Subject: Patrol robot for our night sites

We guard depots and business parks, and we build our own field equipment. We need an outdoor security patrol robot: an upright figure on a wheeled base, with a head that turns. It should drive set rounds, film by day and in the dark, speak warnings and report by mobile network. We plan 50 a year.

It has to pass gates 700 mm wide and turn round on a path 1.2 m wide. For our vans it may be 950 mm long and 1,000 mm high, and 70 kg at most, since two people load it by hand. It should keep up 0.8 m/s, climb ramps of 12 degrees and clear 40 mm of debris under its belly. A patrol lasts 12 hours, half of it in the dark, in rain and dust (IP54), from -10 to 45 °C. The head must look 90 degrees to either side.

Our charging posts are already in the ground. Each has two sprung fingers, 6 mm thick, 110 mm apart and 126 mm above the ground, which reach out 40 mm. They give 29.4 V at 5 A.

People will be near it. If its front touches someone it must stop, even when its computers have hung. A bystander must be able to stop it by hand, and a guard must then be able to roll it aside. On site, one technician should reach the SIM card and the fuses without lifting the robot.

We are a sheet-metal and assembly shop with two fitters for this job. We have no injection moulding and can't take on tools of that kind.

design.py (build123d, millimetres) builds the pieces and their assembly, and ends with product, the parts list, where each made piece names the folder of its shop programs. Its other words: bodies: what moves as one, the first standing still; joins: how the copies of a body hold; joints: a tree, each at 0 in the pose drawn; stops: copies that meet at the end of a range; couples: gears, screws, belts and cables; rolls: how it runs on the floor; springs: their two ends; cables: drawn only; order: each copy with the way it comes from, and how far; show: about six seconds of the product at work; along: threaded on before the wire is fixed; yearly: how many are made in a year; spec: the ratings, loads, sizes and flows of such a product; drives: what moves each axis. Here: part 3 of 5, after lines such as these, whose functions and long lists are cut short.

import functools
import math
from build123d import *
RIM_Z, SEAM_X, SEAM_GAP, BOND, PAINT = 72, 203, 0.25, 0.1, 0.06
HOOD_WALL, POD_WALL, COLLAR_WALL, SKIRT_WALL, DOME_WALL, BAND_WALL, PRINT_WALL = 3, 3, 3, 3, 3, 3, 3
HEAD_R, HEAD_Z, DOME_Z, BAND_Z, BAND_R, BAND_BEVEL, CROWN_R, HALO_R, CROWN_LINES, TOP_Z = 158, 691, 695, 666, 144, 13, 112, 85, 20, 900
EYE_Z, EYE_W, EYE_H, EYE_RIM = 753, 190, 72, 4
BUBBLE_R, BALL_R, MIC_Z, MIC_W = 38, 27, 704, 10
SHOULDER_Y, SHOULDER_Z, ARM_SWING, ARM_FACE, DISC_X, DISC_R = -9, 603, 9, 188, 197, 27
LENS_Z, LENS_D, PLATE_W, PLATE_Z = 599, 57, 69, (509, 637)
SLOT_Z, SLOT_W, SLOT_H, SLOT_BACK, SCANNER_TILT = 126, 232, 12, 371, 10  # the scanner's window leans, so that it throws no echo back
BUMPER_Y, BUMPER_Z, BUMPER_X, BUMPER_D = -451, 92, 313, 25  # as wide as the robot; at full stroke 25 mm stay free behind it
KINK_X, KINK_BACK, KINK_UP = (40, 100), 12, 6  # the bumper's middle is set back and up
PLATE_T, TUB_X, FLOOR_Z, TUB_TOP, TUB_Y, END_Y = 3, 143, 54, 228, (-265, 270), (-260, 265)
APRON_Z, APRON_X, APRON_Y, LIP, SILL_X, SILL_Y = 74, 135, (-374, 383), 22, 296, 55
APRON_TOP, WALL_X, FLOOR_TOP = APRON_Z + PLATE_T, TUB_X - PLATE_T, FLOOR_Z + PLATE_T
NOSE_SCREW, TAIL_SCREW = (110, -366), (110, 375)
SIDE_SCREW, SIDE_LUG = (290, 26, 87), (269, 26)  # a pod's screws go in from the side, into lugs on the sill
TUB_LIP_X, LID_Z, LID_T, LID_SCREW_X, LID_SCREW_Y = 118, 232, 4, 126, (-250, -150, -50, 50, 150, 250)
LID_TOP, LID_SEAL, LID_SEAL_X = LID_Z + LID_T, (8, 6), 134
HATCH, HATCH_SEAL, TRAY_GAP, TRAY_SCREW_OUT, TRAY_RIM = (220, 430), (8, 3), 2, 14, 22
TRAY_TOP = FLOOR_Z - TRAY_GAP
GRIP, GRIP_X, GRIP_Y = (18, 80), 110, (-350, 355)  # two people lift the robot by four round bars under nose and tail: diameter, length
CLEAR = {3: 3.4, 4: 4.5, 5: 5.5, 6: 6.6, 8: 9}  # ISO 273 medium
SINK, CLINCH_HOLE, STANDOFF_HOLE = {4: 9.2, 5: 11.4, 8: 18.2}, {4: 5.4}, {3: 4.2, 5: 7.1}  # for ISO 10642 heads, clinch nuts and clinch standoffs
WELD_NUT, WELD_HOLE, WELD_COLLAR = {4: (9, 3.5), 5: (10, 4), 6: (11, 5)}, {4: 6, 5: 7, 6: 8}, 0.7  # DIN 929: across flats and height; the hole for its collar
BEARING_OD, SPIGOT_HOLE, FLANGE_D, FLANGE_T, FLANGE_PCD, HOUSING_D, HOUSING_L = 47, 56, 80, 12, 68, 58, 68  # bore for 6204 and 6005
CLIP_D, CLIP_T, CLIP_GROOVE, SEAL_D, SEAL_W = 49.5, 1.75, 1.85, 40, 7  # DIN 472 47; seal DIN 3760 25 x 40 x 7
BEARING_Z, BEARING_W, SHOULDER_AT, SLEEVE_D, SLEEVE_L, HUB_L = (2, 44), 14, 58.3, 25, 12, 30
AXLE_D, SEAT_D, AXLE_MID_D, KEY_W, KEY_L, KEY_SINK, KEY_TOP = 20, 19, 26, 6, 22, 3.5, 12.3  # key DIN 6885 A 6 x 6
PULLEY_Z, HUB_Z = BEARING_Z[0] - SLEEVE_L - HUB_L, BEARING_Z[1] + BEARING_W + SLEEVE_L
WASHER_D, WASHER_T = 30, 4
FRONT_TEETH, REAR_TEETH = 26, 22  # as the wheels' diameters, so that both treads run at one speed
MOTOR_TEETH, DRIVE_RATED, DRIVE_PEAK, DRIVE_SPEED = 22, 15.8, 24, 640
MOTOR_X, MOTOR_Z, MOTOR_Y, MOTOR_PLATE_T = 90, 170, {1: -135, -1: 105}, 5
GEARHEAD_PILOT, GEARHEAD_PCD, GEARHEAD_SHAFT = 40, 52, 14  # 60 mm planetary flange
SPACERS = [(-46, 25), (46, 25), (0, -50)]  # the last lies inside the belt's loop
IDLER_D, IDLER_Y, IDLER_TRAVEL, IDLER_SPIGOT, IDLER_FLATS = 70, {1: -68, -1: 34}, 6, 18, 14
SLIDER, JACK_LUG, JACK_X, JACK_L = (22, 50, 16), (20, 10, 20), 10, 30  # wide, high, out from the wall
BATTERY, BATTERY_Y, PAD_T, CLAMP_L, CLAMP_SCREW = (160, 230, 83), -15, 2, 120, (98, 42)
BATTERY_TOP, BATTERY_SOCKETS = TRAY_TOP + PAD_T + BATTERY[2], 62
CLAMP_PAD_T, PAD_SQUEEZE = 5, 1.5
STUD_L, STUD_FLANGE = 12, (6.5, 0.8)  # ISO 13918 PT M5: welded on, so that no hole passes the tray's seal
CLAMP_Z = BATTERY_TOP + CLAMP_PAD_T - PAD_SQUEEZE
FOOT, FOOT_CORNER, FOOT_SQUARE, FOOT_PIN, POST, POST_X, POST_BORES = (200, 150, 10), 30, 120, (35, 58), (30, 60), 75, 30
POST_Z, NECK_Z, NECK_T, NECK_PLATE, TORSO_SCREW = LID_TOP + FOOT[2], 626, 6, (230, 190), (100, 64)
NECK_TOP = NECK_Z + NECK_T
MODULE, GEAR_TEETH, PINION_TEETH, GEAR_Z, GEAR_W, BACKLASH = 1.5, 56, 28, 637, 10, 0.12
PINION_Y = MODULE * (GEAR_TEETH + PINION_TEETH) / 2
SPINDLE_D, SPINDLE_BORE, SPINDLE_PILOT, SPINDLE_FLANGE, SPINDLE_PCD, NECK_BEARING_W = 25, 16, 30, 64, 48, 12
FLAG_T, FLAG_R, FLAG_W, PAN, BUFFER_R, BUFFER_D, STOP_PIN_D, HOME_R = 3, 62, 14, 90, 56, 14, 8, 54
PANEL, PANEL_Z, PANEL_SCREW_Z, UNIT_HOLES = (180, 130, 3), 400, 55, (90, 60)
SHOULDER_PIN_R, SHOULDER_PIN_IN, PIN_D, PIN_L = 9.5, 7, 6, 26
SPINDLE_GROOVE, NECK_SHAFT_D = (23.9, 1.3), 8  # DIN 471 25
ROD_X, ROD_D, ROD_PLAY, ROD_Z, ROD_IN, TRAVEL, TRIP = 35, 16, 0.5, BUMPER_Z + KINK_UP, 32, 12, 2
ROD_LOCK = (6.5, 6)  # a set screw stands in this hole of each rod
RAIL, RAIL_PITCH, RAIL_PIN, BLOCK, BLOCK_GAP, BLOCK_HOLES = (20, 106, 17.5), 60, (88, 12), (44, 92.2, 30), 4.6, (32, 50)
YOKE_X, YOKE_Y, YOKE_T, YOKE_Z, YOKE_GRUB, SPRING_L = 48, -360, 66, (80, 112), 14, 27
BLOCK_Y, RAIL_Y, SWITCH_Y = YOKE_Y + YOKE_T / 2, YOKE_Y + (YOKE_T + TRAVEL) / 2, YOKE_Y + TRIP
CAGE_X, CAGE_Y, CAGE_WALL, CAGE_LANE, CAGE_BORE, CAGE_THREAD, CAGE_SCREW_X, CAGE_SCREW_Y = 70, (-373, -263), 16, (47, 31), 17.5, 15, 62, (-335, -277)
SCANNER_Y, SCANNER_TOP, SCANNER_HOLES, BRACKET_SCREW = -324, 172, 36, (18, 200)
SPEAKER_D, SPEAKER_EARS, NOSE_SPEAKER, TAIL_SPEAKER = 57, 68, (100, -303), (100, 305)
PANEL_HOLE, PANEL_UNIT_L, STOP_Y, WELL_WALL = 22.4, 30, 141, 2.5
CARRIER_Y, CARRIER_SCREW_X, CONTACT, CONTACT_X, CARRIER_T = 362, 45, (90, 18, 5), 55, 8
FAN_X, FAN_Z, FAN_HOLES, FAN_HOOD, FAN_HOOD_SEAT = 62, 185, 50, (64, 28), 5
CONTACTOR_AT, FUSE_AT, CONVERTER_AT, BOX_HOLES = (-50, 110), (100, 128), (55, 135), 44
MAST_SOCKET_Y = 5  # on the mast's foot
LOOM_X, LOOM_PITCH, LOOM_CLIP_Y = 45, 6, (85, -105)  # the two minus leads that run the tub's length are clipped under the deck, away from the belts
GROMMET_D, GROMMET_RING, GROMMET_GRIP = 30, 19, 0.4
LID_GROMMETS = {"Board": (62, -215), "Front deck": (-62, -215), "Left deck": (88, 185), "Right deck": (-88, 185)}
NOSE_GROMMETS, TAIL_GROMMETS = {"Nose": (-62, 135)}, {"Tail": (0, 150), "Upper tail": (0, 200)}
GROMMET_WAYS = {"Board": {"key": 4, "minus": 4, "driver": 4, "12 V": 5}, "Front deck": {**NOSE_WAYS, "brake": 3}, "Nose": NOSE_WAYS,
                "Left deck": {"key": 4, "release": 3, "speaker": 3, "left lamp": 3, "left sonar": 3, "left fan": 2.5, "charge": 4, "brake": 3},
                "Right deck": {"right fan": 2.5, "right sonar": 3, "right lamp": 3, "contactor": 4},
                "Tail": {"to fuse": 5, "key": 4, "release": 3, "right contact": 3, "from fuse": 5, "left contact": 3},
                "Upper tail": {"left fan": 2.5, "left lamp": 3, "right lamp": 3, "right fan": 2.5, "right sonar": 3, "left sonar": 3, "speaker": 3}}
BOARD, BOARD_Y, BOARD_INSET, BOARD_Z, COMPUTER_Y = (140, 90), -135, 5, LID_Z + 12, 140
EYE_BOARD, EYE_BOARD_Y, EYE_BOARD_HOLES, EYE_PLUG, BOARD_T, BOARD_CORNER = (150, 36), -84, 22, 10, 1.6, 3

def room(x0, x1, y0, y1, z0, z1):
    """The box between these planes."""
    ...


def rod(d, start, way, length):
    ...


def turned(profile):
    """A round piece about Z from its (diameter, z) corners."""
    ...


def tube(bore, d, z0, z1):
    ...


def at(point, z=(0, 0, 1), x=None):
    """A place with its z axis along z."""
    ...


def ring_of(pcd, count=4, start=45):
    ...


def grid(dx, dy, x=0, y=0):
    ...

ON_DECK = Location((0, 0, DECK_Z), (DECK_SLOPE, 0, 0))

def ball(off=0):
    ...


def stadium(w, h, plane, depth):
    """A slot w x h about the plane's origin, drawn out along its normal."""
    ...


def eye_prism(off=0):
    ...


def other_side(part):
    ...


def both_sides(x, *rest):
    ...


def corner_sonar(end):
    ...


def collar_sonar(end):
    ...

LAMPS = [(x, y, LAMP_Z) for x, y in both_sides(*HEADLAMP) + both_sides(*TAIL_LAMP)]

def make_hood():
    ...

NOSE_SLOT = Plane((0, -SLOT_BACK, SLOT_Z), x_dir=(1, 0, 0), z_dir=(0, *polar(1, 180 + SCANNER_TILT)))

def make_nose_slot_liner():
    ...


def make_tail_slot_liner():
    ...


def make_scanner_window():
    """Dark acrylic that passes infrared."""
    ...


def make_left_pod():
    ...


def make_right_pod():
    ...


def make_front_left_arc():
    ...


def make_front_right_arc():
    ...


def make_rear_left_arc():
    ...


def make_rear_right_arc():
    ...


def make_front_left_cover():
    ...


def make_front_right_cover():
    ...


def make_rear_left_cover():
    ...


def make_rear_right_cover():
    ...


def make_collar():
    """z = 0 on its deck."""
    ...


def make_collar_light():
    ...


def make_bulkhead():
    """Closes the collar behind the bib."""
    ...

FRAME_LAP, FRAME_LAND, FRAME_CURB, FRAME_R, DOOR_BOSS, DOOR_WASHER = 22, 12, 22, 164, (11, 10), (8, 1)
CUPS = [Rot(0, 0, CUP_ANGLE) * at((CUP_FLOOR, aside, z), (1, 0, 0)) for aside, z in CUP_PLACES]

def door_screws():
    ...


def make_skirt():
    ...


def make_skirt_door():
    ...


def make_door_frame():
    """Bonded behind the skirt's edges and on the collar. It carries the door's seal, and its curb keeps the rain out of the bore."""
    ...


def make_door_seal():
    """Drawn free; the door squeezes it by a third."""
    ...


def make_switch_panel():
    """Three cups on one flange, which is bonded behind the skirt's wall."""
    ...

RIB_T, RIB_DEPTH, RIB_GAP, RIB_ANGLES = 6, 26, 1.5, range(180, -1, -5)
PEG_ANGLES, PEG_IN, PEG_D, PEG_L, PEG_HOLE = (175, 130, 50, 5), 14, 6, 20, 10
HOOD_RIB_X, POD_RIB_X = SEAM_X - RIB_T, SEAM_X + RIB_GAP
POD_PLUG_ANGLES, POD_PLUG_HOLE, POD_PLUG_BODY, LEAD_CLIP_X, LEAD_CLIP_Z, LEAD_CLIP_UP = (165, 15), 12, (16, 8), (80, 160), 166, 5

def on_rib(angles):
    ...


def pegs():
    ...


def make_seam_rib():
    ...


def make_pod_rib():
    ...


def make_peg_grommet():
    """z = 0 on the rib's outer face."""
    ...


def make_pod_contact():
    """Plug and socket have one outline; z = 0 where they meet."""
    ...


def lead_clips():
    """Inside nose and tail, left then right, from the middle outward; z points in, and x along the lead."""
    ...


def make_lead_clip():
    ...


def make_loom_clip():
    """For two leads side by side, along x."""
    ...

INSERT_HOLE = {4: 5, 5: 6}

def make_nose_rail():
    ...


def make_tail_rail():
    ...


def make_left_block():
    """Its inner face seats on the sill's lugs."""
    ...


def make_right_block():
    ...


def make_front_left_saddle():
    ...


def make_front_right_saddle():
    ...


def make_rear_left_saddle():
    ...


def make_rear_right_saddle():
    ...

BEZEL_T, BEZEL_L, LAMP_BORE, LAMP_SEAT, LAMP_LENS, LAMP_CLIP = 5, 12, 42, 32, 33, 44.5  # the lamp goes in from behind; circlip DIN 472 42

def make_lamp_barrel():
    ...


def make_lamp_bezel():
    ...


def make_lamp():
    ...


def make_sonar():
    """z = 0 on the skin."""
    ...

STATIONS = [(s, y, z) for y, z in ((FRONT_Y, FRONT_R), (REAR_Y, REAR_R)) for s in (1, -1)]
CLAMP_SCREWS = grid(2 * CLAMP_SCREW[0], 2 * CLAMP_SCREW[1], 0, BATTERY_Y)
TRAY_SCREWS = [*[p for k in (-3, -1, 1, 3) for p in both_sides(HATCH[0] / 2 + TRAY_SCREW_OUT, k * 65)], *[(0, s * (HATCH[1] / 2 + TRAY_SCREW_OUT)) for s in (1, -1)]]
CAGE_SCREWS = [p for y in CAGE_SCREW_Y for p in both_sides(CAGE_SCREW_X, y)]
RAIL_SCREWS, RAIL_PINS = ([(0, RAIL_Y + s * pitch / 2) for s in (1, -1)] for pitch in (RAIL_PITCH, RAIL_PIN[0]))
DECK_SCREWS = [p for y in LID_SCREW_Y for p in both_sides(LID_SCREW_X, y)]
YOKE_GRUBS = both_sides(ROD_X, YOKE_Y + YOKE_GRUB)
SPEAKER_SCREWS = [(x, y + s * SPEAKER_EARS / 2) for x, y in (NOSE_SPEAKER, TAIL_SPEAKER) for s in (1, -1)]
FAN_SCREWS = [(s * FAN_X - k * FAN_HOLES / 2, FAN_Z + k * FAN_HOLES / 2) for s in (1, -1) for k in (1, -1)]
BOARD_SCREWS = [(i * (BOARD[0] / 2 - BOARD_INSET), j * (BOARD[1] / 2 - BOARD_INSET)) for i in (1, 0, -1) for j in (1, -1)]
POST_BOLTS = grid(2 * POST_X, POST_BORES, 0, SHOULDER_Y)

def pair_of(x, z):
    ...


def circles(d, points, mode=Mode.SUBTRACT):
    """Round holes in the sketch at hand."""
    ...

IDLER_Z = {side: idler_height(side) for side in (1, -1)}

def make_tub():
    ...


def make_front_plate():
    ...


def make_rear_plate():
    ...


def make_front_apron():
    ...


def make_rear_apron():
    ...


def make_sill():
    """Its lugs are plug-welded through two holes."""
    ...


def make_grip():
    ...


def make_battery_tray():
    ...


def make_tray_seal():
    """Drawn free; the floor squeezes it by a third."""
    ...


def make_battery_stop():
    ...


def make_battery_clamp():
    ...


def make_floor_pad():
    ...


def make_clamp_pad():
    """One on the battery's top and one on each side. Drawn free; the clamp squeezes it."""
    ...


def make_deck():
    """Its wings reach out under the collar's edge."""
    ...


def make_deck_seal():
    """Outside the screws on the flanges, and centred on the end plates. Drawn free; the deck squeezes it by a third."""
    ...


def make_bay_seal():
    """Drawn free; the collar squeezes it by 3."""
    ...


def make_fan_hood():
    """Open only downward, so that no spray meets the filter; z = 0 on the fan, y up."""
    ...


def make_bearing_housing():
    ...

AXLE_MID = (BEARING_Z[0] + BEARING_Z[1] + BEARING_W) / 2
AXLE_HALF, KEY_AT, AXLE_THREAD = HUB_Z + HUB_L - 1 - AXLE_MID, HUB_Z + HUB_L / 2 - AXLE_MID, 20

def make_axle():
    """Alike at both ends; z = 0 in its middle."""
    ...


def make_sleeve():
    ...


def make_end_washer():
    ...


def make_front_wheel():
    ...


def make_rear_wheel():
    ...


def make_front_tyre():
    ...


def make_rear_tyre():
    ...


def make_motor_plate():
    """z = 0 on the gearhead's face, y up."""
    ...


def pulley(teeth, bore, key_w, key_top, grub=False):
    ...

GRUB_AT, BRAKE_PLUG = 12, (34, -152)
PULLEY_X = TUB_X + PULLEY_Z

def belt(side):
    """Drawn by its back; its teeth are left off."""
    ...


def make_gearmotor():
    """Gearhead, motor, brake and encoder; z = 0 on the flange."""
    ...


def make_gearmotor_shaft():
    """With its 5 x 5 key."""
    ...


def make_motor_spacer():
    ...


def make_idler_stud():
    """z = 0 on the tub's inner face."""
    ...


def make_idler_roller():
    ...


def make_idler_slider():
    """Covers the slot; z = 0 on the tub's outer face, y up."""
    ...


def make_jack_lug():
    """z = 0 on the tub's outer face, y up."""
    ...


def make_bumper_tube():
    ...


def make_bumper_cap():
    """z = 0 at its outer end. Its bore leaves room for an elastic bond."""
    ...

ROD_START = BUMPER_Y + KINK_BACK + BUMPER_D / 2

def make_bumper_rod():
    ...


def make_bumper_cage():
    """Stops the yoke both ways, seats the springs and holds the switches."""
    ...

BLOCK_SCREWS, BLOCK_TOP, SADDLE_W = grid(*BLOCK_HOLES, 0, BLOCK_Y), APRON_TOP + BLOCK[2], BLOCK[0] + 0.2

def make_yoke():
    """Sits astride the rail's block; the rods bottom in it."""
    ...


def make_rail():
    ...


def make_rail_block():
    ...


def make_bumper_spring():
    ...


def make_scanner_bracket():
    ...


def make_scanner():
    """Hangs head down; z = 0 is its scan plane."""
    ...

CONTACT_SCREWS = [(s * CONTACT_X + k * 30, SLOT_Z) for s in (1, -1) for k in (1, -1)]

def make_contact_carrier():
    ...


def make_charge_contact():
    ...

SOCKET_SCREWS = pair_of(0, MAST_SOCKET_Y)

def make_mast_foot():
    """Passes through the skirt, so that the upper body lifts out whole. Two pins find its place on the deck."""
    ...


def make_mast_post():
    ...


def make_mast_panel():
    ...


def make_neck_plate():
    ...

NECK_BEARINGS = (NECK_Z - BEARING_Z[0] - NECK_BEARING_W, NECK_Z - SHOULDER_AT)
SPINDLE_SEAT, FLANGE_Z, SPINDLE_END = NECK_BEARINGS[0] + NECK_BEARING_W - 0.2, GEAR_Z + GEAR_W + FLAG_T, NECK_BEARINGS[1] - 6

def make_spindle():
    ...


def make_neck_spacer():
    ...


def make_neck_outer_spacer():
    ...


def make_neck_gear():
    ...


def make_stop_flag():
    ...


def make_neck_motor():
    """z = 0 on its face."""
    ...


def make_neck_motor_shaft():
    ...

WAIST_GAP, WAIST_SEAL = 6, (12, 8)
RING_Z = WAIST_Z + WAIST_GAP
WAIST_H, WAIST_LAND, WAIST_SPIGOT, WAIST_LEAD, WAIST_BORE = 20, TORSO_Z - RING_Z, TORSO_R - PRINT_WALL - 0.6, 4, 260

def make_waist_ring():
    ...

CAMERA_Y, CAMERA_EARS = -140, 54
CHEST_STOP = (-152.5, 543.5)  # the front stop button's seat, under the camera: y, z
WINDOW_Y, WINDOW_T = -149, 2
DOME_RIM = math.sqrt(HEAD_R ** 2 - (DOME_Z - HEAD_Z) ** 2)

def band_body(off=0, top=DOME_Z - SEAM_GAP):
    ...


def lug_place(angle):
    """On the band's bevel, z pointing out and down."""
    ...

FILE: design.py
def make_dome_lug():
    with BuildPart() as lug:
        add(room(128, 170, -11, 11, BAND_Z + 6, DOME_Z + 18))
        add(band_body(-BAND_WALL).fuse(room(0, 200, -20, 20, DOME_Z - 1, 800)), mode=Mode.INTERSECT)
        add(ball(-DOME_WALL - BOND).fuse(rod(2 * DOME_RIM - 2 * BAND_WALL - 0.6, (0, 0, BAND_Z), (0, 0, 1), DOME_Z - BAND_Z - 6)), mode=Mode.INTERSECT)
        add(rod(3.2, (0, 0, 0), (0, 0, -1), 19).moved(lug_place(0)), mode=Mode.SUBTRACT)
    return lug.part


CROWN_SEAT, LINE_W, LINE_DEPTH = 843, 3, 1.5
CROWN_LED, CROWN_LED_Z = (44, 184, 2), 810  # a ring of LEDs lights the whole crown from below: bore, diameter, thickness


def crown_lines(off=0):
    with BuildPart() as lines:
        with BuildSketch(Plane.XY.offset(HEAD_Z + 100)):
            Circle(HALO_R + LINE_W / 2 + off)
            Circle(HALO_R - LINE_W / 2 - off, mode=Mode.SUBTRACT)
            with PolarLocations(HALO_R / 2, CROWN_LINES):
                Rectangle(HALO_R, LINE_W + 2 * off)
            Circle(BUBBLE_R + 1 + LINE_W + off)
            Circle(BUBBLE_R + 1 - off, mode=Mode.SUBTRACT)
        extrude(amount=80)
    return lines.part


def make_crown():
    """Translucent, and painted outside only, with the grooves masked: the light comes out at the lines."""
    with BuildPart() as crown:
        with BuildSketch(Plane.XZ):
            with Locations((0, HEAD_Z)):
                Circle(HEAD_R)
            Rectangle(CROWN_R - BOND, CROWN_SEAT, align=Align.MIN, mode=Mode.INTERSECT)
            add(Face(Wire.make_circle(HEAD_R - DOME_WALL - BOND, Plane((0, HEAD_Z, 0)))) & Face.make_rect(2 * CROWN_R + 12, 100, Plane((0, HEAD_Z + 130, 0))))  # lap under the dome
            Rectangle(200, CROWN_SEAT, align=Align.MIN, mode=Mode.INTERSECT)
            add(Face(Wire.make_circle(HEAD_R - 6, Plane((0, HEAD_Z, 0)))) & Face.make_rect(400, 400, Plane((0, CROWN_SEAT - 208, 0))), mode=Mode.SUBTRACT)
            Rectangle(200, EYE_Z + EYE_H / 2 + 6.5, align=Align.MIN, mode=Mode.SUBTRACT)
            with Locations((CROWN_LED[1] / 2 - 3, CROWN_LED_Z)):  # the LED ring's seat
                Rectangle(5, 5, align=Align.MIN)
        revolve(axis=Axis.Z)
        add(crown_lines(0.15) - ball(-LINE_DEPTH - BOND), mode=Mode.SUBTRACT)
        add(rod(16.5, (0, 0, CROWN_SEAT - 20), (0, 0, 1), 30), mode=Mode.SUBTRACT)
    return crown.part


def make_crown_light_guide():
    with BuildPart() as guide:
        add(crown_lines())
        add(ball(0.4), mode=Mode.INTERSECT)
        add(ball(-LINE_DEPTH), mode=Mode.SUBTRACT)
    return guide.part


def capsule(r, z0, z1):
    """A round post from z0 with a half ball about z1."""
    with BuildPart() as piece:
        with BuildSketch(Plane.XZ):
            with BuildLine():
                Polyline((0, z1 + r), (0, z0), (r, z0), (r, z1))
                RadiusArc((r, z1), (0, z1 + r), -r)
            make_face()
        revolve(axis=Axis.Z)
    return piece.part


# A foam ring round the lens presses on the bubble, so that the lamps' light can't come back into it; a black gasket keeps the crown's light out of the bubble's edge
BUBBLE_WALL, GASKET_T, GASKET_H, LENS_RING, LENS_RING_SQUEEZE = 2, 0.9, 5, (14, 26, 28), 1.5
IR_LENS, IR_LAMPS = at((0, 0, TOP_Z - BUBBLE_R + 3), (0, -1, 0)), grid(37, 10)


def make_camera_bubble():
    with BuildPart() as bubble:
        add(capsule(BUBBLE_R, CROWN_SEAT + GASKET_T, TOP_Z - BUBBLE_R))
        add(capsule(BUBBLE_R - BUBBLE_WALL, CROWN_SEAT, TOP_Z - BUBBLE_R), mode=Mode.SUBTRACT)
    return bubble.part


def make_bubble_gasket():
    outer, inner = 2 * BUBBLE_R, 2 * (BUBBLE_R - BUBBLE_WALL)
    return turned([(inner - 2 * GASKET_T, 0), (outer + 2 * GASKET_T, 0), (outer + 2 * GASKET_T, GASKET_H), (outer, GASKET_H), (outer, GASKET_T),
                   (inner, GASKET_T), (inner, GASKET_H), (inner - 2 * GASKET_T, GASKET_H)])


def make_lens_ring():
    """Drawn free; the bubble squeezes it."""
    lens, mouth, d = LENS_RING
    with BuildPart() as ring:
        add(turned([(lens, 20), (d, 20), (d, BUBBLE_R), (mouth, BUBBLE_R), (lens, BALL_R)]).moved(IR_LENS))
        add(capsule(BUBBLE_R - BUBBLE_WALL + LENS_RING_SQUEEZE, CROWN_SEAT, TOP_Z - BUBBLE_R), mode=Mode.INTERSECT)
        add(capsule(BALL_R, CROWN_SEAT, TOP_Z - BUBBLE_R), mode=Mode.SUBTRACT)
    return ring.part


def make_infrared_camera():
    with BuildPart() as camera:
        add(capsule(BALL_R, CROWN_SEAT, TOP_Z - BUBBLE_R))
        add(rod(16, (0, 0, CROWN_SEAT), (0, 0, -1), 20))
        add(rod(LENS_RING[0], (0, 0, BALL_R - 3), (0, 0, 1), 5).moved(IR_LENS), mode=Mode.SUBTRACT)
        for x, y in IR_LAMPS:  # outside the ring
            add(rod(5, (x, y, 14), (0, 0, 1), 12).moved(IR_LENS), mode=Mode.SUBTRACT)
    return camera.part


# Depths under the dome's skin. The pane is bonded behind the rim, and laps it all round.
RIM_STEP, RIM_LEDGE, PANE_AT, EYE_PANE, PANE_LAP, MASK_AT, MASK_T = 2, 5, 5.5, 2, 3, 10, 2.5
PANE_BACK = PANE_AT + EYE_PANE + BOND


def make_eye_rim():
    with BuildPart() as rim:
        add(eye_prism() & ball(0.6))
        add(eye_prism(5) & ball(-DOME_WALL - BOND))
        add(ball(BOND - PANE_AT), mode=Mode.SUBTRACT)
        add(eye_prism(-EYE_RIM) - ball(-RIM_STEP), mode=Mode.SUBTRACT)
        add(eye_prism(-EYE_RIM - RIM_LEDGE), mode=Mode.SUBTRACT)
    return rim.part


def make_rim_light():
    """Shines through the pane into the back of the rim."""
    with BuildPart() as strip:
        add(eye_prism(PANE_LAP) & ball(-PANE_BACK))
        add(ball(-PANE_BACK - 4), mode=Mode.SUBTRACT)
        add(eye_prism(), mode=Mode.SUBTRACT)
    return strip.part


def make_eye_window():
    x, z = EYE_W / 2 + PANE_LAP, EYE_H / 2 + PANE_LAP
    with BuildPart() as window:
        add(room(-x, x, -HEAD_R, 0, EYE_Z - z, EYE_Z + z))  # its square corners lie behind the dome
        add(ball(-PANE_AT), mode=Mode.INTERSECT)
        add(ball(-PANE_AT - EYE_PANE), mode=Mode.SUBTRACT)
    return window.part


def eye_shape(side, off=0, start=60):
    """A frowning eye: a slanted lid over a round bowl."""
    with BuildPart() as eye:
        with BuildSketch(Plane.XZ.offset(start)):
            with BuildLine():
                Line((side * 74, EYE_Z + 10), (side * 27, EYE_Z))
                ThreePointArc((side * 27, EYE_Z), (side * 52, EYE_Z - 18), (side * 74, EYE_Z + 10))
            make_face()
            if off:
                offset(amount=off)
        extrude(amount=170 - start, dir=(0, -1, 0))
    return eye.part


def make_eye_mask():
    with BuildPart() as tunnels:  # from the board to each eye
        for side in (1, -1):
            add(eye_shape(side, 2, 4 - EYE_BOARD_Y))
            add(rod(8, (side * EYE_BOARD_HOLES / 2, EYE_BOARD_Y, EYE_Z), (0, -1, 0), 80))
        add(ball(-MASK_AT - 1), mode=Mode.INTERSECT)
    with BuildPart() as mask:
        add(eye_prism(-2 * BOND) & ball(-PANE_BACK))
        add(eye_prism(-EYE_RIM - RIM_LEDGE) - ball(-MASK_AT), mode=Mode.SUBTRACT)
        add(ball(-MASK_AT - MASK_T), mode=Mode.SUBTRACT)
        add(tunnels.part)
        for side in (1, -1):
            add(eye_shape(side, 0.15), mode=Mode.SUBTRACT)
            add(rod(2.3, (side * EYE_BOARD_HOLES / 2, EYE_BOARD_Y, EYE_Z), (0, -1, 0), 10), mode=Mode.SUBTRACT)
    return mask.part


@functools.cache
def make_left_eye():
    with BuildPart() as eye:
        add(eye_shape(1))
        add(ball(-MASK_AT + 2), mode=Mode.INTERSECT)
        add(ball(-MASK_AT - 4), mode=Mode.SUBTRACT)
    return eye.part


def make_right_eye():
    return other_side(make_left_eye())


def circuit_board(size, holes):
    with BuildPart() as board:
        with BuildSketch():
            RectangleRounded(*size, BOARD_CORNER)
            circles(3.2, holes)
        extrude(amount=BOARD_T)
    return board.part


def make_eye_board():
    return circuit_board(EYE_BOARD, both_sides(EYE_BOARD_HOLES / 2, 0))


def make_control_board():
    return circuit_board(BOARD, BOARD_SCREWS)


# ================================================================ standard parts and bought units
def with_socket(part, flats, top, depth):
    with BuildPart() as screw:
        add(part)
        with BuildSketch(Plane.XY.offset(top)):
            RegularPolygon(flats / 2, 6, major_radius=False)
        extrude(amount=-depth, mode=Mode.SUBTRACT)
    return screw.part


def shank(d, length):
    return [(0, -length), (0.78 * d, -length), (d, 0.11 * d - length)]


def button_screw(d, length):  # ISO 7380
    head, h = {3: 5.7, 4: 7.6, 5: 9.5, 6: 10.5, 8: 14}[d], 0.55 * d
    return with_socket(turned([*shank(d, length), (d, 0), (head, 0), (head, 0.15 * h), (0.9 * head, 0.4 * h), (0.7 * head, 0.78 * h), (0.5 * head + 0.4, h), (0, h)]), {3: 2, 4: 2.5, 5: 3, 6: 4, 8: 5}[d], h, 0.6 * h)


def cap_screw(d, length):  # ISO 4762
    head = {4: 7, 6: 10, 8: 13}[d]
    return with_socket(turned([*shank(d, length), (d, 0), (head, 0), (head, 0.9 * d), (0.9 * head, d), (0, d)]), {4: 3, 6: 5, 8: 6}[d], d, 0.55 * d)


def flush_screw(d, length):  # ISO 10642
    return with_socket(turned([*shank(d, length), (d, -0.62 * d), (2.24 * d, 0), (0, 0)]), {4: 2.5, 5: 3, 8: 5}[d], 0, 0.44 * d)


def grub_screw(d, length):  # ISO 4026
    return with_socket(turned([*shank(d, length), (d, 0), (0, 0)]), d / 2, 0, 0.4 * length)


def tapping_screw(d, length):
    return turned([(0, -length), (0.2 * d, -length), (d, 0.8 * d - length), (d, 0), (1.9 * d, 0), (1.9 * d, 0.48 * d), (1.24 * d, 0.83 * d), (0, 0.83 * d)])


def hex_bolt(d, length):  # ISO 4017
    with BuildPart() as bolt:
        add(turned([*shank(d, length), (d, 0), (0, 0)]))
        with BuildSketch():
            RegularPolygon({6: 10, 8: 13}[d] / 2, 6, major_radius=False)
        extrude(amount={6: 4, 8: 5.3}[d])
    return bolt.part


def dowel(d, length):  # ISO 2338
    return turned([(0, 0), (0.8 * d, 0), (d, 0.1 * d), (d, length - 0.1 * d), (0.8 * d, length), (0, length)])


def nut(d, flats, height):
    with BuildPart() as piece:
        with BuildSketch():
            RegularPolygon(flats / 2, 6, major_radius=False)
            circles(d, [(0, 0)])
        extrude(amount=height)
    return piece.part


def weld_nut(d):  # DIN 929
    with BuildPart() as piece:
        add(nut(d, *WELD_NUT[d]))
        add(tube(d, WELD_HOLE[d] - 0.1, -WELD_COLLAR, 0))
    return piece.part


def lock_nut(d, flats, height):  # ISO 7040
    with BuildPart() as piece:
        add(nut(d, flats, height))
        add(turned([(d, height), (flats - 0.5, height), (0.8 * flats, height + 1.5), (d, height + 1.5)]))
    return piece.part


def clinch_nut(d, body, height):
    neck = CLINCH_HOLE[d]
    return turned([(d, -0.9), (neck, -0.9), (neck, 0), (body, 0), (body, height), (d, height)])


def bearing_rings(bore, inner_d, width):
    edge, outer_d = 0.6, inner_d + 0.3
    return (turned([(bore + 2 * edge, 0), (inner_d, 0), (inner_d, width), (bore + 2 * edge, width), (bore, width - edge), (bore, edge)]),
            turned([(outer_d, 0), (BEARING_OD - 2 * edge, 0), (BEARING_OD, edge), (BEARING_OD, width - edge), (BEARING_OD - 2 * edge, width), (outer_d, width)]))


def circlip(bore, d, t):
    with BuildPart() as clip:
        add(tube(bore, d, 0, t))
        add(room(0, d, -2.5, 2.5, 0, t), mode=Mode.SUBTRACT)
    return clip.part

def grommet_holes(name):
    return dict(zip(GROMMET_WAYS[name], ring_of(GROMMET_RING, len(GROMMET_WAYS[name]), 0)))


def grommet(name):
    """z = 0 and t are the plate's faces. Its waist is squeezed in the plate. It is slit to each hole and grips each cable; the slits are left off."""
    t = LID_T if name in LID_GROMMETS else PLATE_T
    with BuildPart() as piece:
        add(turned([(0, -2), (GROMMET_D + 3, -2), (GROMMET_D + 6, 0), (GROMMET_D + GROMMET_GRIP, 0), (GROMMET_D + GROMMET_GRIP, t), (GROMMET_D + 6, t), (GROMMET_D + 3, t + 2), (0, t + 2)]))
        for way, (x, y) in grommet_holes(name).items():
            add(rod(GROMMET_WAYS[name][way], (x, y, -2), (0, 0, 1), t + 4), mode=Mode.SUBTRACT)
    return piece.part


def cased_unit(size, holes, fins=0, sockets=()):
    """A unit in its case, screwed from under its base at z = 0. Sockets stand on its long sides."""
    with BuildPart() as unit:
        with BuildSketch():
            RectangleRounded(*size[:2], 4)
        extrude(amount=size[2])
        if fins:
            with BuildSketch(Plane.XY.offset(size[2])):
                with GridLocations(size[0] / (fins + 1), 0, fins, 1):
                    Rectangle(size[0] / (fins + 1) * 0.6, size[1])
            extrude(amount=-7, mode=Mode.SUBTRACT)
        for x, side in sockets:
            with Locations((x, side * size[1] / 2, 14)):
                Box(18, 2 * SOCKET_OUT, 12)
        for x, y in holes:
            add(rod(4, (x, y, 0), (0, 0, 1), 8), mode=Mode.SUBTRACT)
    return unit.part


SOCKET_OUT = 6
UNIT_SCREWS, BOX_SCREWS = grid(*UNIT_HOLES), pair_of(0, 0)
DRIVER, COMPUTER, MAST_UNIT, CONVERTER, CONTACTOR, FUSE_BOX = (140, 90, 36), (130, 100, 44), (130, 90, 30), (74, 74, 32), (56, 44, 45), (56, 30, 28)
MAST_SOCKET, PLUG_OUT, PLUG_THREAD, PLUG_L = (56, 26, 34), 19, (23, 8), 45  # M23 round plug
ANTENNA_X = (-40, 0, 40)


def make_battery():
    with BuildPart() as pack:
        with BuildSketch():
            RectangleRounded(*BATTERY[:2], 8)
        extrude(amount=BATTERY[2])
        with Locations(*[(x, BATTERY[1] / 2, BATTERY_SOCKETS) for x in (-40, 0, 40)]):  # minus, charge and plus sockets
            Box(20, 2 * SOCKET_OUT, 12)
    return pack.part


def make_mast_socket():
    """In an angled housing; the plug comes on along its y."""
    with BuildPart() as socket:
        add(cased_unit(MAST_SOCKET, BOX_SCREWS))
        add(rod(PLUG_THREAD[0], (0, MAST_SOCKET[1] / 2, PLUG_OUT), (0, 1, 0), PLUG_THREAD[1]))
    return socket.part


def make_mast_plug():
    d, deep = PLUG_THREAD
    return turned([(d, 0), (28, 0), (28, 16), (25, 18), (25, PLUG_L - 6), (20, PLUG_L), (0, PLUG_L), (0, deep + 1), (d, deep + 1)])


def make_radio():
    with BuildPart() as radio:
        add(cased_unit(MAST_UNIT, UNIT_SCREWS, sockets=[(-20, -1), (20, -1)]))
        for x in ANTENNA_X:  # SMA jacks
            add(rod(6, (x, MAST_UNIT[1] / 2, 15), (0, 1, 0), 6))
    return radio.part


def make_antenna():
    return turned([(6, 0), (10, 0), (10, 25), (7, 104), (5, 106), (0, 106), (0, 7), (6, 7)])


FAN_T = 27


def make_fan():
    with BuildPart() as fan:
        with BuildSketch():
            RectangleRounded(60, 60, 5)
            circles(56, [(0, 0)])
            circles(CLEAR[4], grid(FAN_HOLES, FAN_HOLES))
            Circle(13)
            with PolarLocations(20, 7):
                Rectangle(19, 2, rotation=20)
        extrude(amount=FAN_T)
        for z in (0, FAN_T - 2):  # guards
            with BuildSketch(Plane.XY.offset(z)):
                with GridLocations(7, 0, 7, 1):
                    Rectangle(2, 58)
                Circle(29, mode=Mode.INTERSECT)
            extrude(amount=2)
    return fan.part


def eared(body, ears):
    """A small unit with two screw ears, 2 thick, on z = 0."""
    with BuildPart() as unit:
        with BuildSketch():
            SlotCenterToCenter(ears, 9)
            circles(CLEAR[3], both_sides(ears / 2, 0))
        extrude(amount=2)
        add(body)
    return unit.part


def make_speaker():
    return eared(turned([(0, 0), (SPEAKER_D, 0), (SPEAKER_D, 4), (34, 12), (34, 22), (0, 22)]), SPEAKER_EARS)


def make_chest_camera():
    return eared(room(-19, 19, -19, 19, 0, 24) + rod(30, (0, 0, 0), (0, 0, -1), 9), CAMERA_EARS)


def panel_unit(head):
    """For a 22 mm panel hole; z = 0 on the panel's outer face."""
    return turned([(0, -PANEL_UNIT_L), (20, -PANEL_UNIT_L), (20, -14), (22, -14), (22, 0), *head])


def make_slot_nut():
    with BuildPart() as piece:
        with BuildSketch(Plane.XZ):
            Polygon((3.9, -0.5), (-3.9, -0.5), (-3.9, -2), (-7.8, -2), (-7.8, -4.4), (-4.2, -8), (4.2, -8), (7.8, -4.4), (7.8, -2), (3.9, -2), align=None)
        extrude(amount=8, both=True)
        add(rod(5, (0, 0, 0), (0, 0, -1), 9), mode=Mode.SUBTRACT)
    return piece.part


def make_microphone():
    with BuildPart() as microphone:
        with BuildSketch():
            RectangleRounded(MIC_W - 2 * BOND, MIC_W - 2 * BOND, 2)
        extrude(amount=-8)
    return microphone.part


# ================================================================ where things stand
X, Y, Z, DOWN, AHEAD = (1, 0, 0), (0, 1, 0), (0, 0, 1), (0, 0, -1), (0, -1, 0)
SIDES = (1, -1)
AXLES = [at((s * TUB_X, y, z), (s, 0, 0)) for s, y, z in STATIONS]
MOTORS = [at((s * MOTOR_X, MOTOR_Y[s], MOTOR_Z), (s, 0, 0), (0, s, 0)) for s in SIDES]
IDLERS = [at((s * WALL_X, IDLER_Y[s], IDLER_Z[s]), (-s, 0, 0)) for s in SIDES]
NECK = at((0, 0, NECK_Z), DOWN)
NECK_MOTOR = Location((0, PINION_Y, NECK_Z))
PINION = NECK_MOTOR * Rot(0, 0, 180 / PINION_TEETH)
ARM = Location((0, SHOULDER_Y, SHOULDER_Z), (-ARM_SWING, 0, 0))
SHOULDERS = [ARM * at((0, 0, 0), (s, 0, 0)) for s in SIDES]
PANELS = [at((0, SHOULDER_Y + s * POST[1] / 2, PANEL_Z), (0, s, 0)) for s in SIDES]
LAMP_PLACES = [at(p, (0, math.copysign(1, p[1]), 0)) for p in LAMPS]
BOXES = [at((CONVERTER_AT[0], END_Y[0] + PLATE_T, CONVERTER_AT[1]), Y), at((CONTACTOR_AT[0], END_Y[1] - PLATE_T, CONTACTOR_AT[1]), AHEAD), at((FUSE_AT[0], END_Y[1], FUSE_AT[1]), Y)]
SOCKET_PLACE = Location((0, MAST_SOCKET_Y, POST_Z), (0, 0, 180))
PLUG_PLACE = at((0, MAST_SOCKET_Y - MAST_SOCKET[1] / 2, POST_Z + PLUG_OUT), AHEAD)
SLIDERS = [at((s * TUB_X, IDLER_Y[s], IDLER_Z[s]), (s, 0, 0), (0, s, 0)) for s in SIDES]
FANS = [at((x, END_Y[1], z), Y, (-1, 0, 0)) for x, z in both_sides(FAN_X, FAN_Z)]
GROMMETS = {**{name: Location((x, y, LID_Z)) for name, (x, y) in LID_GROMMETS.items()}, **{name: at((x, END_Y[0], z), Y) for name, (x, z) in NOSE_GROMMETS.items()},
            **{name: at((x, END_Y[1], z), AHEAD) for name, (x, z) in TAIL_GROMMETS.items()}}
PANEL_UNITS = [at((0, STOP_Y, LENS_Z), Y), *CUPS, at((0, *CHEST_STOP), AHEAD)]
DRIVER_AT, COMPUTER_AT = Location((0, BATTERY_Y, CLAMP_Z + PLATE_T)), Location((0, COMPUTER_Y, LID_TOP))
SPEAKERS = [at((*place, APRON_TOP), Z, Y) for place in (NOSE_SPEAKER, TAIL_SPEAKER)]
CAMERA = at((0, CAMERA_Y + 2, LENS_Z), Y)
EYE_BOARD_AT = at((0, EYE_BOARD_Y + BOARD_T, EYE_Z), AHEAD)
SHELL_SCREWS = [*both_sides(*NOSE_SCREW), *both_sides(*TAIL_SCREW)]
POD_SCREWS = [at((s * SIDE_SCREW[0], k * SIDE_SCREW[1], SIDE_SCREW[2]), (s, 0, 0)) for s in SIDES for k in (1, -1)]
POD_LUGS = [at((s * SIDE_LUG[0], k * SIDE_LUG[1], APRON_TOP), Z, Y) for s in SIDES for k in (1, -1)]
CARRIER_SCREWS = both_sides(CARRIER_SCREW_X, CARRIER_Y - 12)


def sonar_planes():
    corners = [Plane((s * p.origin.X, p.origin.Y, p.origin.Z), z_dir=(s * p.z_dir.X, p.z_dir.Y, p.z_dir.Z)) for p in map(corner_sonar, (-1, 1)) for s in SIDES]
    return corners + [collar_sonar(-1), collar_sonar(1)]


def pod_contacts(way):
    """Where plugs and sockets meet, front then rear; z runs inward for -1, outward for 1."""
    return [at((s * (SEAM_X + RIB_GAP / 2), y, z), (s * way, 0, 0)) for y, z in on_rib(POD_PLUG_ANGLES) for s in SIDES]


def up(z):
    return Pos(0, 0, z)


def on(places, points, z, way=Z):
    """Places at these points of each place, at height z."""
    return [place * at((*point, z), way) for place in places for point in points]


def copies(piece, places):
    return [place * piece for place in places]


HERE = [Location()]
CENTRE = [(0, 0)]

if __name__ == "__main__":
    axle_inner, axle_outer = bearing_rings(AXLE_D, 28.6, BEARING_W)
    neck_inner, neck_outer = bearing_rings(SPINDLE_D, 32, NECK_BEARING_W)
    axle_bearings = [a * up(z) for a in AXLES for z in BEARING_Z]
    neck_bearings = [up(SPINDLE_SEAT - NECK_BEARING_W), up(NECK_BEARINGS[1])]
    axle_ends = [a * at((0, 0, z), way) for a in AXLES for z, way in ((PULLEY_Z, DOWN), (HUB_Z + HUB_L, Z))]
    bumper = Location((0, BUMPER_Y, BUMPER_Z), (math.degrees(math.atan2(KINK_UP, KINK_BACK)), 0, 0))
    rods = [(x, ROD_Z) for x in (ROD_X, -ROD_X)]
    on_battery = [Pos(0, BATTERY_Y, BATTERY_TOP), *[at((s * BATTERY[0] / 2, BATTERY_Y, BATTERY_TOP - BATTERY[2] / 2), (s, 0, 0)) for s in SIDES]]
    assembly = Compound(children=[
        Location() * make_tub(),  # Tub-1
        Location() * make_front_plate(),  # Front plate-1
        Location() * make_rear_plate(),  # Rear plate-1
        Location() * make_front_apron(),  # Front apron-1
        Location() * make_rear_apron(),  # Rear apron-1
        *copies(make_sill(), [Rot(0, 0, a) for a in (0, 180)]),  # Sill
        *copies(make_grip(), [at((x, y, APRON_Z - GRIP[0] / 2), X) for y in GRIP_Y for x in (GRIP_X, -GRIP_X)]),  # Grip
        *copies(make_jack_lug(), [p * Pos(0, (SLIDER[1] + JACK_LUG[1]) / 2 + IDLER_TRAVEL + 2) for p in SLIDERS] + POD_LUGS),  # Jack lug
        *copies(weld_nut(4), [at((x, END_Y[1] - PLATE_T, z), AHEAD) for x, z in FAN_SCREWS]),  # Fan nut
        *copies(weld_nut(5), [at((x, END_Y[0] + PLATE_T, z), Y) for x, z in both_sides(*BRACKET_SCREW)]),  # Frame nut
        *copies(weld_nut(6), on(MOTORS, SPACERS, TUB_X - MOTOR_X)),  # Motor nut
        *copies(tube(5, STANDOFF_HOLE[5], 0, PLATE_T + TRAY_GAP), on(HERE, TRAY_SCREWS, FLOOR_TOP, DOWN)),  # Tray standoff
        *copies(tube(5, STANDOFF_HOLE[5], 0, LID_Z - TUB_TOP + PLATE_T), on(HERE, DECK_SCREWS, TUB_TOP - PLATE_T)),  # Deck standoff
        Location() * make_battery_tray(),  # Battery tray-1
        Location() * make_tray_seal(),  # Tray seal-1
        *copies(button_screw(5, 10), on(HERE, TRAY_SCREWS, TRAY_TOP - PLATE_T, DOWN)),  # Tray screw
        *copies(make_battery_stop(), [Pos(0, BATTERY_Y + s * (BATTERY[1] / 2 + TRAY_GAP + PLATE_T / 2), TRAY_TOP) for s in SIDES]),  # Battery stop
        *copies(room(-55, 55, -10, 10, 0, HATCH_SEAL[1]), [at((0, BATTERY_Y + s * (BATTERY[1] / 2 + TRAY_GAP), TRAY_TOP + 14), (0, -s, 0)) for s in SIDES]),  # Stop pad
        *copies(make_bearing_housing(), [*AXLES, NECK]),  # Bearing housing
        *copies(button_screw(6, 12), on(AXLES, ring_of(FLANGE_PCD), -PLATE_T, DOWN)),  # Housing screw
        *copies(axle_inner, axle_bearings),  # Axle bearing inner ring
        *copies(axle_outer, axle_bearings),  # Axle bearing outer ring
        *copies(circlip(41.5, CLIP_D, CLIP_T), [p * up(BEARING_Z[0] - CLIP_T) for p in [*AXLES, NECK]]),  # Housing circlip
        *copies(tube(SLEEVE_D, SEAL_D, 0, SEAL_W), [a * up(HOUSING_L - SEAL_W - 1) for a in AXLES]),  # Shaft seal
        *copies(make_axle(), [a * up(AXLE_MID) for a in AXLES]),  # Axle
        *copies(make_sleeve(), [a * at((0, 0, z), way) for a in AXLES for z, way in ((PULLEY_Z + HUB_L, Z), (HUB_Z, DOWN))]),  # Sleeve
        *copies(stadium(KEY_L, KEY_W, Plane.XY, KEY_W), [a * at((SEAT_D / 2 - KEY_SINK, 0, AXLE_MID + s * KEY_AT), X) for a in AXLES for s in (-1, 1)]),  # Key
        *copies(pulley(FRONT_TEETH, SEAT_D, KEY_W, KEY_TOP), [a * up(PULLEY_Z) for a in AXLES[:2]]),  # Front pulley
        *copies(pulley(REAR_TEETH, SEAT_D, KEY_W, KEY_TOP), [a * up(PULLEY_Z) for a in AXLES[2:]]),  # Rear pulley
        *copies(make_end_washer(), axle_ends),  # End washer
        *copies(button_screw(8, 20), [p * up(WASHER_T) for p in axle_ends]),  # Axle screw
        *copies(make_front_wheel(), [a * up(HUB_Z) for a in AXLES[:2]]),  # Front wheel
        *copies(make_rear_wheel(), [a * up(HUB_Z) for a in AXLES[2:]]),  # Rear wheel
        *copies(make_front_tyre(), [a * up(HUB_Z) for a in AXLES[:2]]),  # Front tyre
        *copies(make_rear_tyre(), [a * up(HUB_Z) for a in AXLES[2:]]),  # Rear tyre
        *copies(make_gearmotor(), MOTORS),  # Drive gearmotor
        *copies(make_gearmotor_shaft(), MOTORS),  # Drive gearmotor shaft
        *copies(make_motor_plate(), MOTORS),  # Motor plate
        *copies(button_screw(5, 12), on(MOTORS, ring_of(GEARHEAD_PCD), MOTOR_PLATE_T)),  # Gearhead screw
        *copies(make_motor_spacer(), on(MOTORS, SPACERS, MOTOR_PLATE_T)),  # Motor spacer
        *copies(cap_screw(6, 60), on(MOTORS, SPACERS, 0, DOWN)),  # Motor screw
        *copies(pulley(MOTOR_TEETH, GEARHEAD_SHAFT, 5, 9.3, grub=True), [m * up(PULLEY_X - MOTOR_X) for m in MOTORS]),  # Motor pulley
        *copies(grub_screw(5, 16), [m * at((0, GEARHEAD_SHAFT / 2 + 16, PULLEY_X - MOTOR_X + GRUB_AT), Y) for m in MOTORS]),  # Pulley set screw
        *copies(make_idler_stud(), IDLERS),  # Idler stud
        *copies(make_idler_roller(), IDLERS),  # Idler roller
        *copies(make_idler_slider(), SLIDERS),  # Idler slider
        *copies(hex_bolt(8, 35), on(SLIDERS, CENTRE, SLIDER[2])),  # Idler screw
        *copies(hex_bolt(6, JACK_L), [p * at((0, SLIDER[1] / 2 + JACK_L, JACK_X), Y) for p in SLIDERS]),  # Jack screw
        Pos(PULLEY_X + HUB_L / 2, 0, 0) * belt(1),  # Left belt-1
        Pos(-PULLEY_X - HUB_L / 2, 0, 0) * belt(-1),  # Right belt-1
        Pos(0, BATTERY_Y, TRAY_TOP) * make_floor_pad(),  # Floor pad-1
        Pos(0, BATTERY_Y, TRAY_TOP + PAD_T) * make_battery(),  # Battery-1
        *copies(make_clamp_pad(), [p * up(-PAD_SQUEEZE) for p in on_battery]),  # Clamp pad
        Location() * make_battery_clamp(),  # Battery clamp-1
        *copies(turned([(0, 0), (STUD_FLANGE[0], 0), STUD_FLANGE, (5, STUD_FLANGE[1]), (5, STUD_L), (0, STUD_L)]), on(HERE, CLAMP_SCREWS, TRAY_TOP)),  # Clamp stud
        *copies(tube(5.3, 10, 0, 1), on(HERE, CLAMP_SCREWS, TRAY_TOP + PLATE_T)),  # Clamp washer
        *copies(lock_nut(5, 8, 4.7), on(HERE, CLAMP_SCREWS, TRAY_TOP + PLATE_T + 1)),  # Clamp nut
        DRIVER_AT * cased_unit(DRIVER, UNIT_SCREWS, 11, [(x, s) for x in (-45, -15, 15, 45) for s in SIDES]),  # Motor driver-1
        BOXES[0] * cased_unit(CONVERTER, BOX_SCREWS, 7, [(-15, -1), (15, -1)]),  # Converter-1
        BOXES[1] * cased_unit(CONTACTOR, BOX_SCREWS),  # Contactor-1
        BOXES[2] * cased_unit(FUSE_BOX, BOX_SCREWS),  # Fuse holder-1
        *copies(button_screw(4, 10), on(BOXES, BOX_SCREWS, -PLATE_T, DOWN) + on([DRIVER_AT], UNIT_SCREWS, -PLATE_T, DOWN) + on([COMPUTER_AT], UNIT_SCREWS, -LID_T, DOWN) + on(PANELS, UNIT_SCREWS, 0, DOWN)),  # Unit screw
        *copies(make_fan(), FANS),  # Fan
        *copies(make_fan_hood(), [p * up(FAN_T) for p in FANS]),  # Fan hood
        *copies(button_screw(4, 40), [at((x, END_Y[1] + FAN_T + FAN_HOOD_SEAT, z), Y) for x, z in FAN_SCREWS]),  # Fan screw
        GROMMETS["Nose"] * grommet("Nose"),  # Nose grommet-1
        GROMMETS["Tail"] * grommet("Tail"),  # Tail grommet-1
        GROMMETS["Upper tail"] * grommet("Upper tail"),  # Upper tail grommet-1
        Location() * make_deck_seal(),  # Deck seal-1
        Location() * make_deck(),  # Deck-1
        *copies(button_screw(5, 10), on(HERE, DECK_SCREWS, LID_TOP)),  # Deck screw
        Location() * make_bay_seal(),  # Bay seal-1
        *copies(make_loom_clip(), [at((LOOM_X, y, LID_Z), DOWN, Y) for y in LOOM_CLIP_Y]),  # Loom clip
        GROMMETS["Board"] * grommet("Board"),  # Board grommet-1
        GROMMETS["Front deck"] * grommet("Front deck"),  # Front deck grommet-1
        GROMMETS["Left deck"] * grommet("Left deck"),  # Left deck grommet-1
        GROMMETS["Right deck"] * grommet("Right deck"),  # Right deck grommet-1
        *copies(tube(3, STANDOFF_HOLE[3], 0, BOARD_Z - LID_Z), on([Pos(0, BOARD_Y)], BOARD_SCREWS, LID_Z)),  # Board standoff
        Pos(0, BOARD_Y, BOARD_Z) * make_control_board(),  # Control board-1
        *copies(button_screw(3, 6), on([Pos(0, BOARD_Y)], BOARD_SCREWS, BOARD_Z + BOARD_T)),  # Board screw
        SOCKET_PLACE * make_mast_socket(),  # Mast socket-1
        *copies(flush_screw(4, 16), on(HERE, SOCKET_SCREWS, LID_TOP + 0.12, DOWN)),  # Socket screw
        PLUG_PLACE * make_mast_plug(),  # Mast plug-1
        COMPUTER_AT * cased_unit(COMPUTER, UNIT_SCREWS, 13, [(x, 1) for x in (-45, -15, 15, 45)]),  # Navigation computer-1
        up(LID_TOP) * make_mast_foot(),  # Mast foot-1
        *copies(button_screw(6, 12), on(HERE, grid(FOOT_SQUARE, FOOT_SQUARE), LID_Z, DOWN)),  # Foot screw
        *copies(dowel(PIN_D, PIN_L), on(HERE, both_sides(*FOOT_PIN), POST_Z, DOWN)),  # Foot pin
        *copies(make_mast_post(), on(HERE, both_sides(POST_X, SHOULDER_Y), POST_Z)),  # Mast post
        *copies(flush_screw(8, 25), on(HERE, POST_BOLTS, LID_TOP + 0.14, DOWN)),  # Post foot screw
        *copies(make_mast_panel(), PANELS),  # Mast panel
        *copies(make_slot_nut(), on(PANELS, grid(2 * POST_X, 2 * PANEL_SCREW_Z), 0)),  # Slot nut
        *copies(button_screw(5, 10), on(PANELS, grid(2 * POST_X, 2 * PANEL_SCREW_Z), PANEL[2])),  # Panel screw
        PANELS[0] * up(PANEL[2]) * cased_unit(MAST_UNIT, UNIT_SCREWS, 13, [(x, s) for x in (-45, -15, 15, 45) for s in SIDES]),  # Android computer-1
        PANELS[1] * up(PANEL[2]) * make_radio(),  # Radio module-1
        *copies(make_antenna(), [PANELS[1] * at((x, MAST_UNIT[1] / 2, PANEL[2] + 15), Y) for x in ANTENNA_X]),  # Antenna
        Location() * make_rail(),  # Bumper rail-1
        Location() * make_rail_block(),  # Bumper rail block-1
        *copies(button_screw(6, 12), on(HERE, RAIL_SCREWS, APRON_Z, DOWN)),  # Rail screw
        *copies(dowel(PIN_D, RAIL_PIN[1]), on(HERE, RAIL_PINS, APRON_Z)),  # Rail pin
        Location() * make_bumper_cage(),  # Bumper cage-1
        *copies(button_screw(5, 16), on(HERE, CAGE_SCREWS, APRON_Z, DOWN)),  # Cage screw
        Location() * make_yoke(),  # Yoke-1
        *copies(flush_screw(5, 10), on(HERE, BLOCK_SCREWS, YOKE_Z[1] - 0.1)),  # Yoke screw
        *copies(grub_screw(6, 16), on(HERE, YOKE_GRUBS, ROD_Z - ROD_D / 2 + ROD_LOCK[1] - 16, DOWN)),  # Yoke set screw
        *copies(make_bumper_spring(), [at((x, YOKE_Y + YOKE_T, z), Y) for x, z in rods]),  # Bumper spring
        *copies(rod(8, (0, 0, 0), Z, 30), [*[at((s * (YOKE_X + 1), SWITCH_Y, ROD_Z), (s, 0, 0)) for s in SIDES], at((0, -HOME_R, FLANGE_Z - FLAG_T - 1), DOWN)]),  # Proximity switch
        *copies(nut(8, 13, 3), [*[at((s * CAGE_X, SWITCH_Y, ROD_Z), (s, 0, 0)) for s in SIDES], at((0, -HOME_R, NECK_Z), DOWN)]),  # Switch nut
        bumper * make_bumper_tube(),  # Bumper tube-1
        *copies(make_bumper_rod(), [at((x, ROD_START, z), Y) for x, z in rods]),  # Bumper rod
        *copies(make_bumper_cap(), [at((s * BUMPER_X, BUMPER_Y, BUMPER_Z), (-s, 0, 0)) for s in SIDES]),  # Bumper cap
        Location() * make_scanner_bracket(),  # Scanner bracket-1
        Pos(0, SCANNER_Y, SLOT_Z) * make_scanner(),  # Laser scanner-1
        *copies(button_screw(4, 10), on(HERE, grid(SCANNER_HOLES, SCANNER_HOLES, 0, SCANNER_Y), SCANNER_TOP + PLATE_T)),  # Scanner screw
        *copies(button_screw(5, 12), [at((x, END_Y[0] - PLATE_T, z), AHEAD) for x, z in both_sides(*BRACKET_SCREW)]),  # Bracket screw
        *copies(make_speaker(), SPEAKERS),  # Speaker
        *copies(button_screw(3, 6), on(HERE, SPEAKER_SCREWS, APRON_TOP + 2)),  # Speaker screw
        *copies(panel_unit([(29, 0), (29, 8), (20, 8), (20, 12), (40, 12), (40, 18), (30, 22), (0, 23)]), [PANEL_UNITS[0], PANEL_UNITS[4]]),  # Emergency stop button
        PANEL_UNITS[1] * panel_unit([(29, 0), (29, 6), (22, 10), (0, 10)]),  # Main switch-1
        PANEL_UNITS[2] * panel_unit([(29, 0), (29, 4), (24, 4), (24, 12), (0, 12)]),  # Charge socket-1
        PANEL_UNITS[3] * panel_unit([(29, 0), (29, 4), (22, 4), (22, 3), (0, 3)]),  # Brake release button-1
        *copies(nut(22, 27, 5), on(PANEL_UNITS, CENTRE, -PRINT_WALL, DOWN)),  # Panel nut
        Location() * make_switch_panel(),  # Switch panel-1
        Location() * make_contact_carrier(),  # Contact carrier-1
        *copies(make_charge_contact(), [at((s * CONTACT_X, CARRIER_Y, SLOT_Z), Y) for s in SIDES]),  # Charge contact
        *copies(button_screw(4, 12), [at((x, CARRIER_Y - CARRIER_T, z), AHEAD) for x, z in CONTACT_SCREWS]),  # Contact screw
        *copies(tube(5, 6, -8, 0), on(HERE, SHELL_SCREWS + CARRIER_SCREWS, APRON_TOP, DOWN)),  # Insert
        *copies(button_screw(5, 12), on(HERE, SHELL_SCREWS + CARRIER_SCREWS, APRON_Z, DOWN)),  # Shell screw
        *copies(button_screw(6, 25), POD_SCREWS),  # Pod screw
        Location() * make_hood(),  # Hood-1
        Location() * make_nose_slot_liner(),  # Nose slot liner-1
        Location() * make_tail_slot_liner(),  # Tail slot liner-1
        NOSE_SLOT.location * up(-WINDOW_T) * make_scanner_window(),  # Scanner window-1
        Location() * make_left_pod(),  # Left pod-1
        Location() * make_right_pod(),  # Right pod-1
        *copies(make_seam_rib(), [Pos(x, 0, 0) for x in (HOOD_RIB_X, -HOOD_RIB_X - RIB_T)]),  # Seam rib
        *copies(make_pod_rib(), [Pos(x, 0, 0) for x in (POD_RIB_X, -POD_RIB_X - RIB_T)]),  # Pod rib
        *copies(make_peg_grommet(), [at((s * SEAM_X, y, z), (s, 0, 0)) for s in SIDES for y, z in pegs()]),  # Peg grommet
        *copies(dowel(PEG_D, PEG_L), [at((s * (POD_RIB_X + RIB_T), y, z), (-s, 0, 0)) for s in SIDES for y, z in pegs()]),  # Pod peg
        *copies(make_pod_contact(), pod_contacts(-1)),  # Pod socket
        *copies(make_pod_contact(), pod_contacts(1)),  # Pod plug
        *copies(make_lead_clip(), lead_clips()),  # Lead clip
        Location() * make_nose_rail(),  # Nose rail-1
        Location() * make_tail_rail(),  # Tail rail-1
        Location() * make_left_block(),  # Left block-1
        Location() * make_right_block(),  # Right block-1
        Location() * make_front_left_cover(),  # Front left wheel cover-1
        Location() * make_front_right_cover(),  # Front right wheel cover-1
        Location() * make_rear_left_cover(),  # Rear left wheel cover-1
        Location() * make_rear_right_cover(),  # Rear right wheel cover-1

        Location() * make_front_left_arc(),  # Front left arc-1
        Location() * make_front_right_arc(),  # Front right arc-1
        Location() * make_rear_left_arc(),  # Rear left arc-1
        Location() * make_rear_right_arc(),  # Rear right arc-1
        Location() * make_front_left_saddle(),  # Front left saddle-1
        Location() * make_front_right_saddle(),  # Front right saddle-1
        Location() * make_rear_left_saddle(),  # Rear left saddle-1
        Location() * make_rear_right_saddle(),  # Rear right saddle-1
        *copies(make_lamp_barrel(), LAMP_PLACES),  # Lamp barrel
        *copies(make_lamp_bezel(), LAMP_PLACES),  # Lamp bezel
        *copies(make_lamp(), LAMP_PLACES[:2]),  # Headlamp
        *copies(make_lamp(), LAMP_PLACES[2:]),  # Tail lamp
        *copies(circlip(37, LAMP_CLIP, CLIP_T), [p * up(-LAMP_SEAT - CLIP_T) for p in LAMP_PLACES]),  # Lamp circlip
        *copies(make_sonar(), [p.location for p in sonar_planes()]),  # Ultrasonic sensor
        ON_DECK * make_collar(),  # Collar-1
        Location() * make_collar_light(),  # Collar light strip-1
        Location() * make_bulkhead(),  # Bulkhead-1
        Location() * make_skirt(),  # Skirt-1
        Location() * make_door_frame(),  # Door frame-1
        *copies(tube(4, INSERT_HOLE[4], -6, 0), [p * up(-SKIRT_WALL - BOND) for p in door_screws()]),  # Door insert
        Location() * make_door_seal(),  # Door seal-1
        Location() * make_skirt_door(),  # Skirt door-1
        *copies(tube(4, DOOR_WASHER[0], 0, DOOR_WASHER[1]), door_screws()),  # Door washer
        *copies(button_screw(4, 10), [place * up(0.8 * DOOR_WASHER[1]) for place in door_screws()]),  # Door screw
        up(RING_Z) * make_waist_ring(),  # Waist ring-1
        up(RING_Z) * tube(WAIST_BORE + 2, WAIST_BORE + 2 + 2 * WAIST_SEAL[0], -WAIST_SEAL[1], 0),  # Waist seal-1
        up(NECK_Z) * make_neck_plate(),  # Neck plate-1
        *copies(button_screw(8, 20), on(HERE, POST_BOLTS, NECK_TOP)),  # Post top screw
        *copies(button_screw(6, 16), on(HERE, ring_of(FLANGE_PCD), NECK_TOP)),  # Neck housing screw
        *copies(neck_inner, neck_bearings),  # Neck bearing inner ring
        *copies(neck_outer, neck_bearings),  # Neck bearing outer ring
        up(NECK_BEARINGS[1] + NECK_BEARING_W) * make_neck_spacer(),  # Neck spacer-1
        up(NECK_BEARINGS[1] + NECK_BEARING_W) * make_neck_outer_spacer(),  # Neck outer spacer-1
        Location() * make_spindle(),  # Spindle-1
        up(NECK_BEARINGS[1] - 1.2) * circlip(SPINDLE_GROOVE[0], 30, 1.2),  # Spindle circlip-1
        up(GEAR_Z) * make_neck_gear(),  # Neck gear-1
        up(GEAR_Z + GEAR_W) * make_stop_flag(),  # Stop flag-1
        *copies(flush_screw(4, 20), on(HERE, ring_of(SPINDLE_PCD), GEAR_Z + 0.12, DOWN)),  # Gear screw
        NECK_MOTOR * make_neck_motor(),  # Neck gearmotor-1
        PINION * make_neck_motor_shaft(),  # Neck gearmotor shaft-1
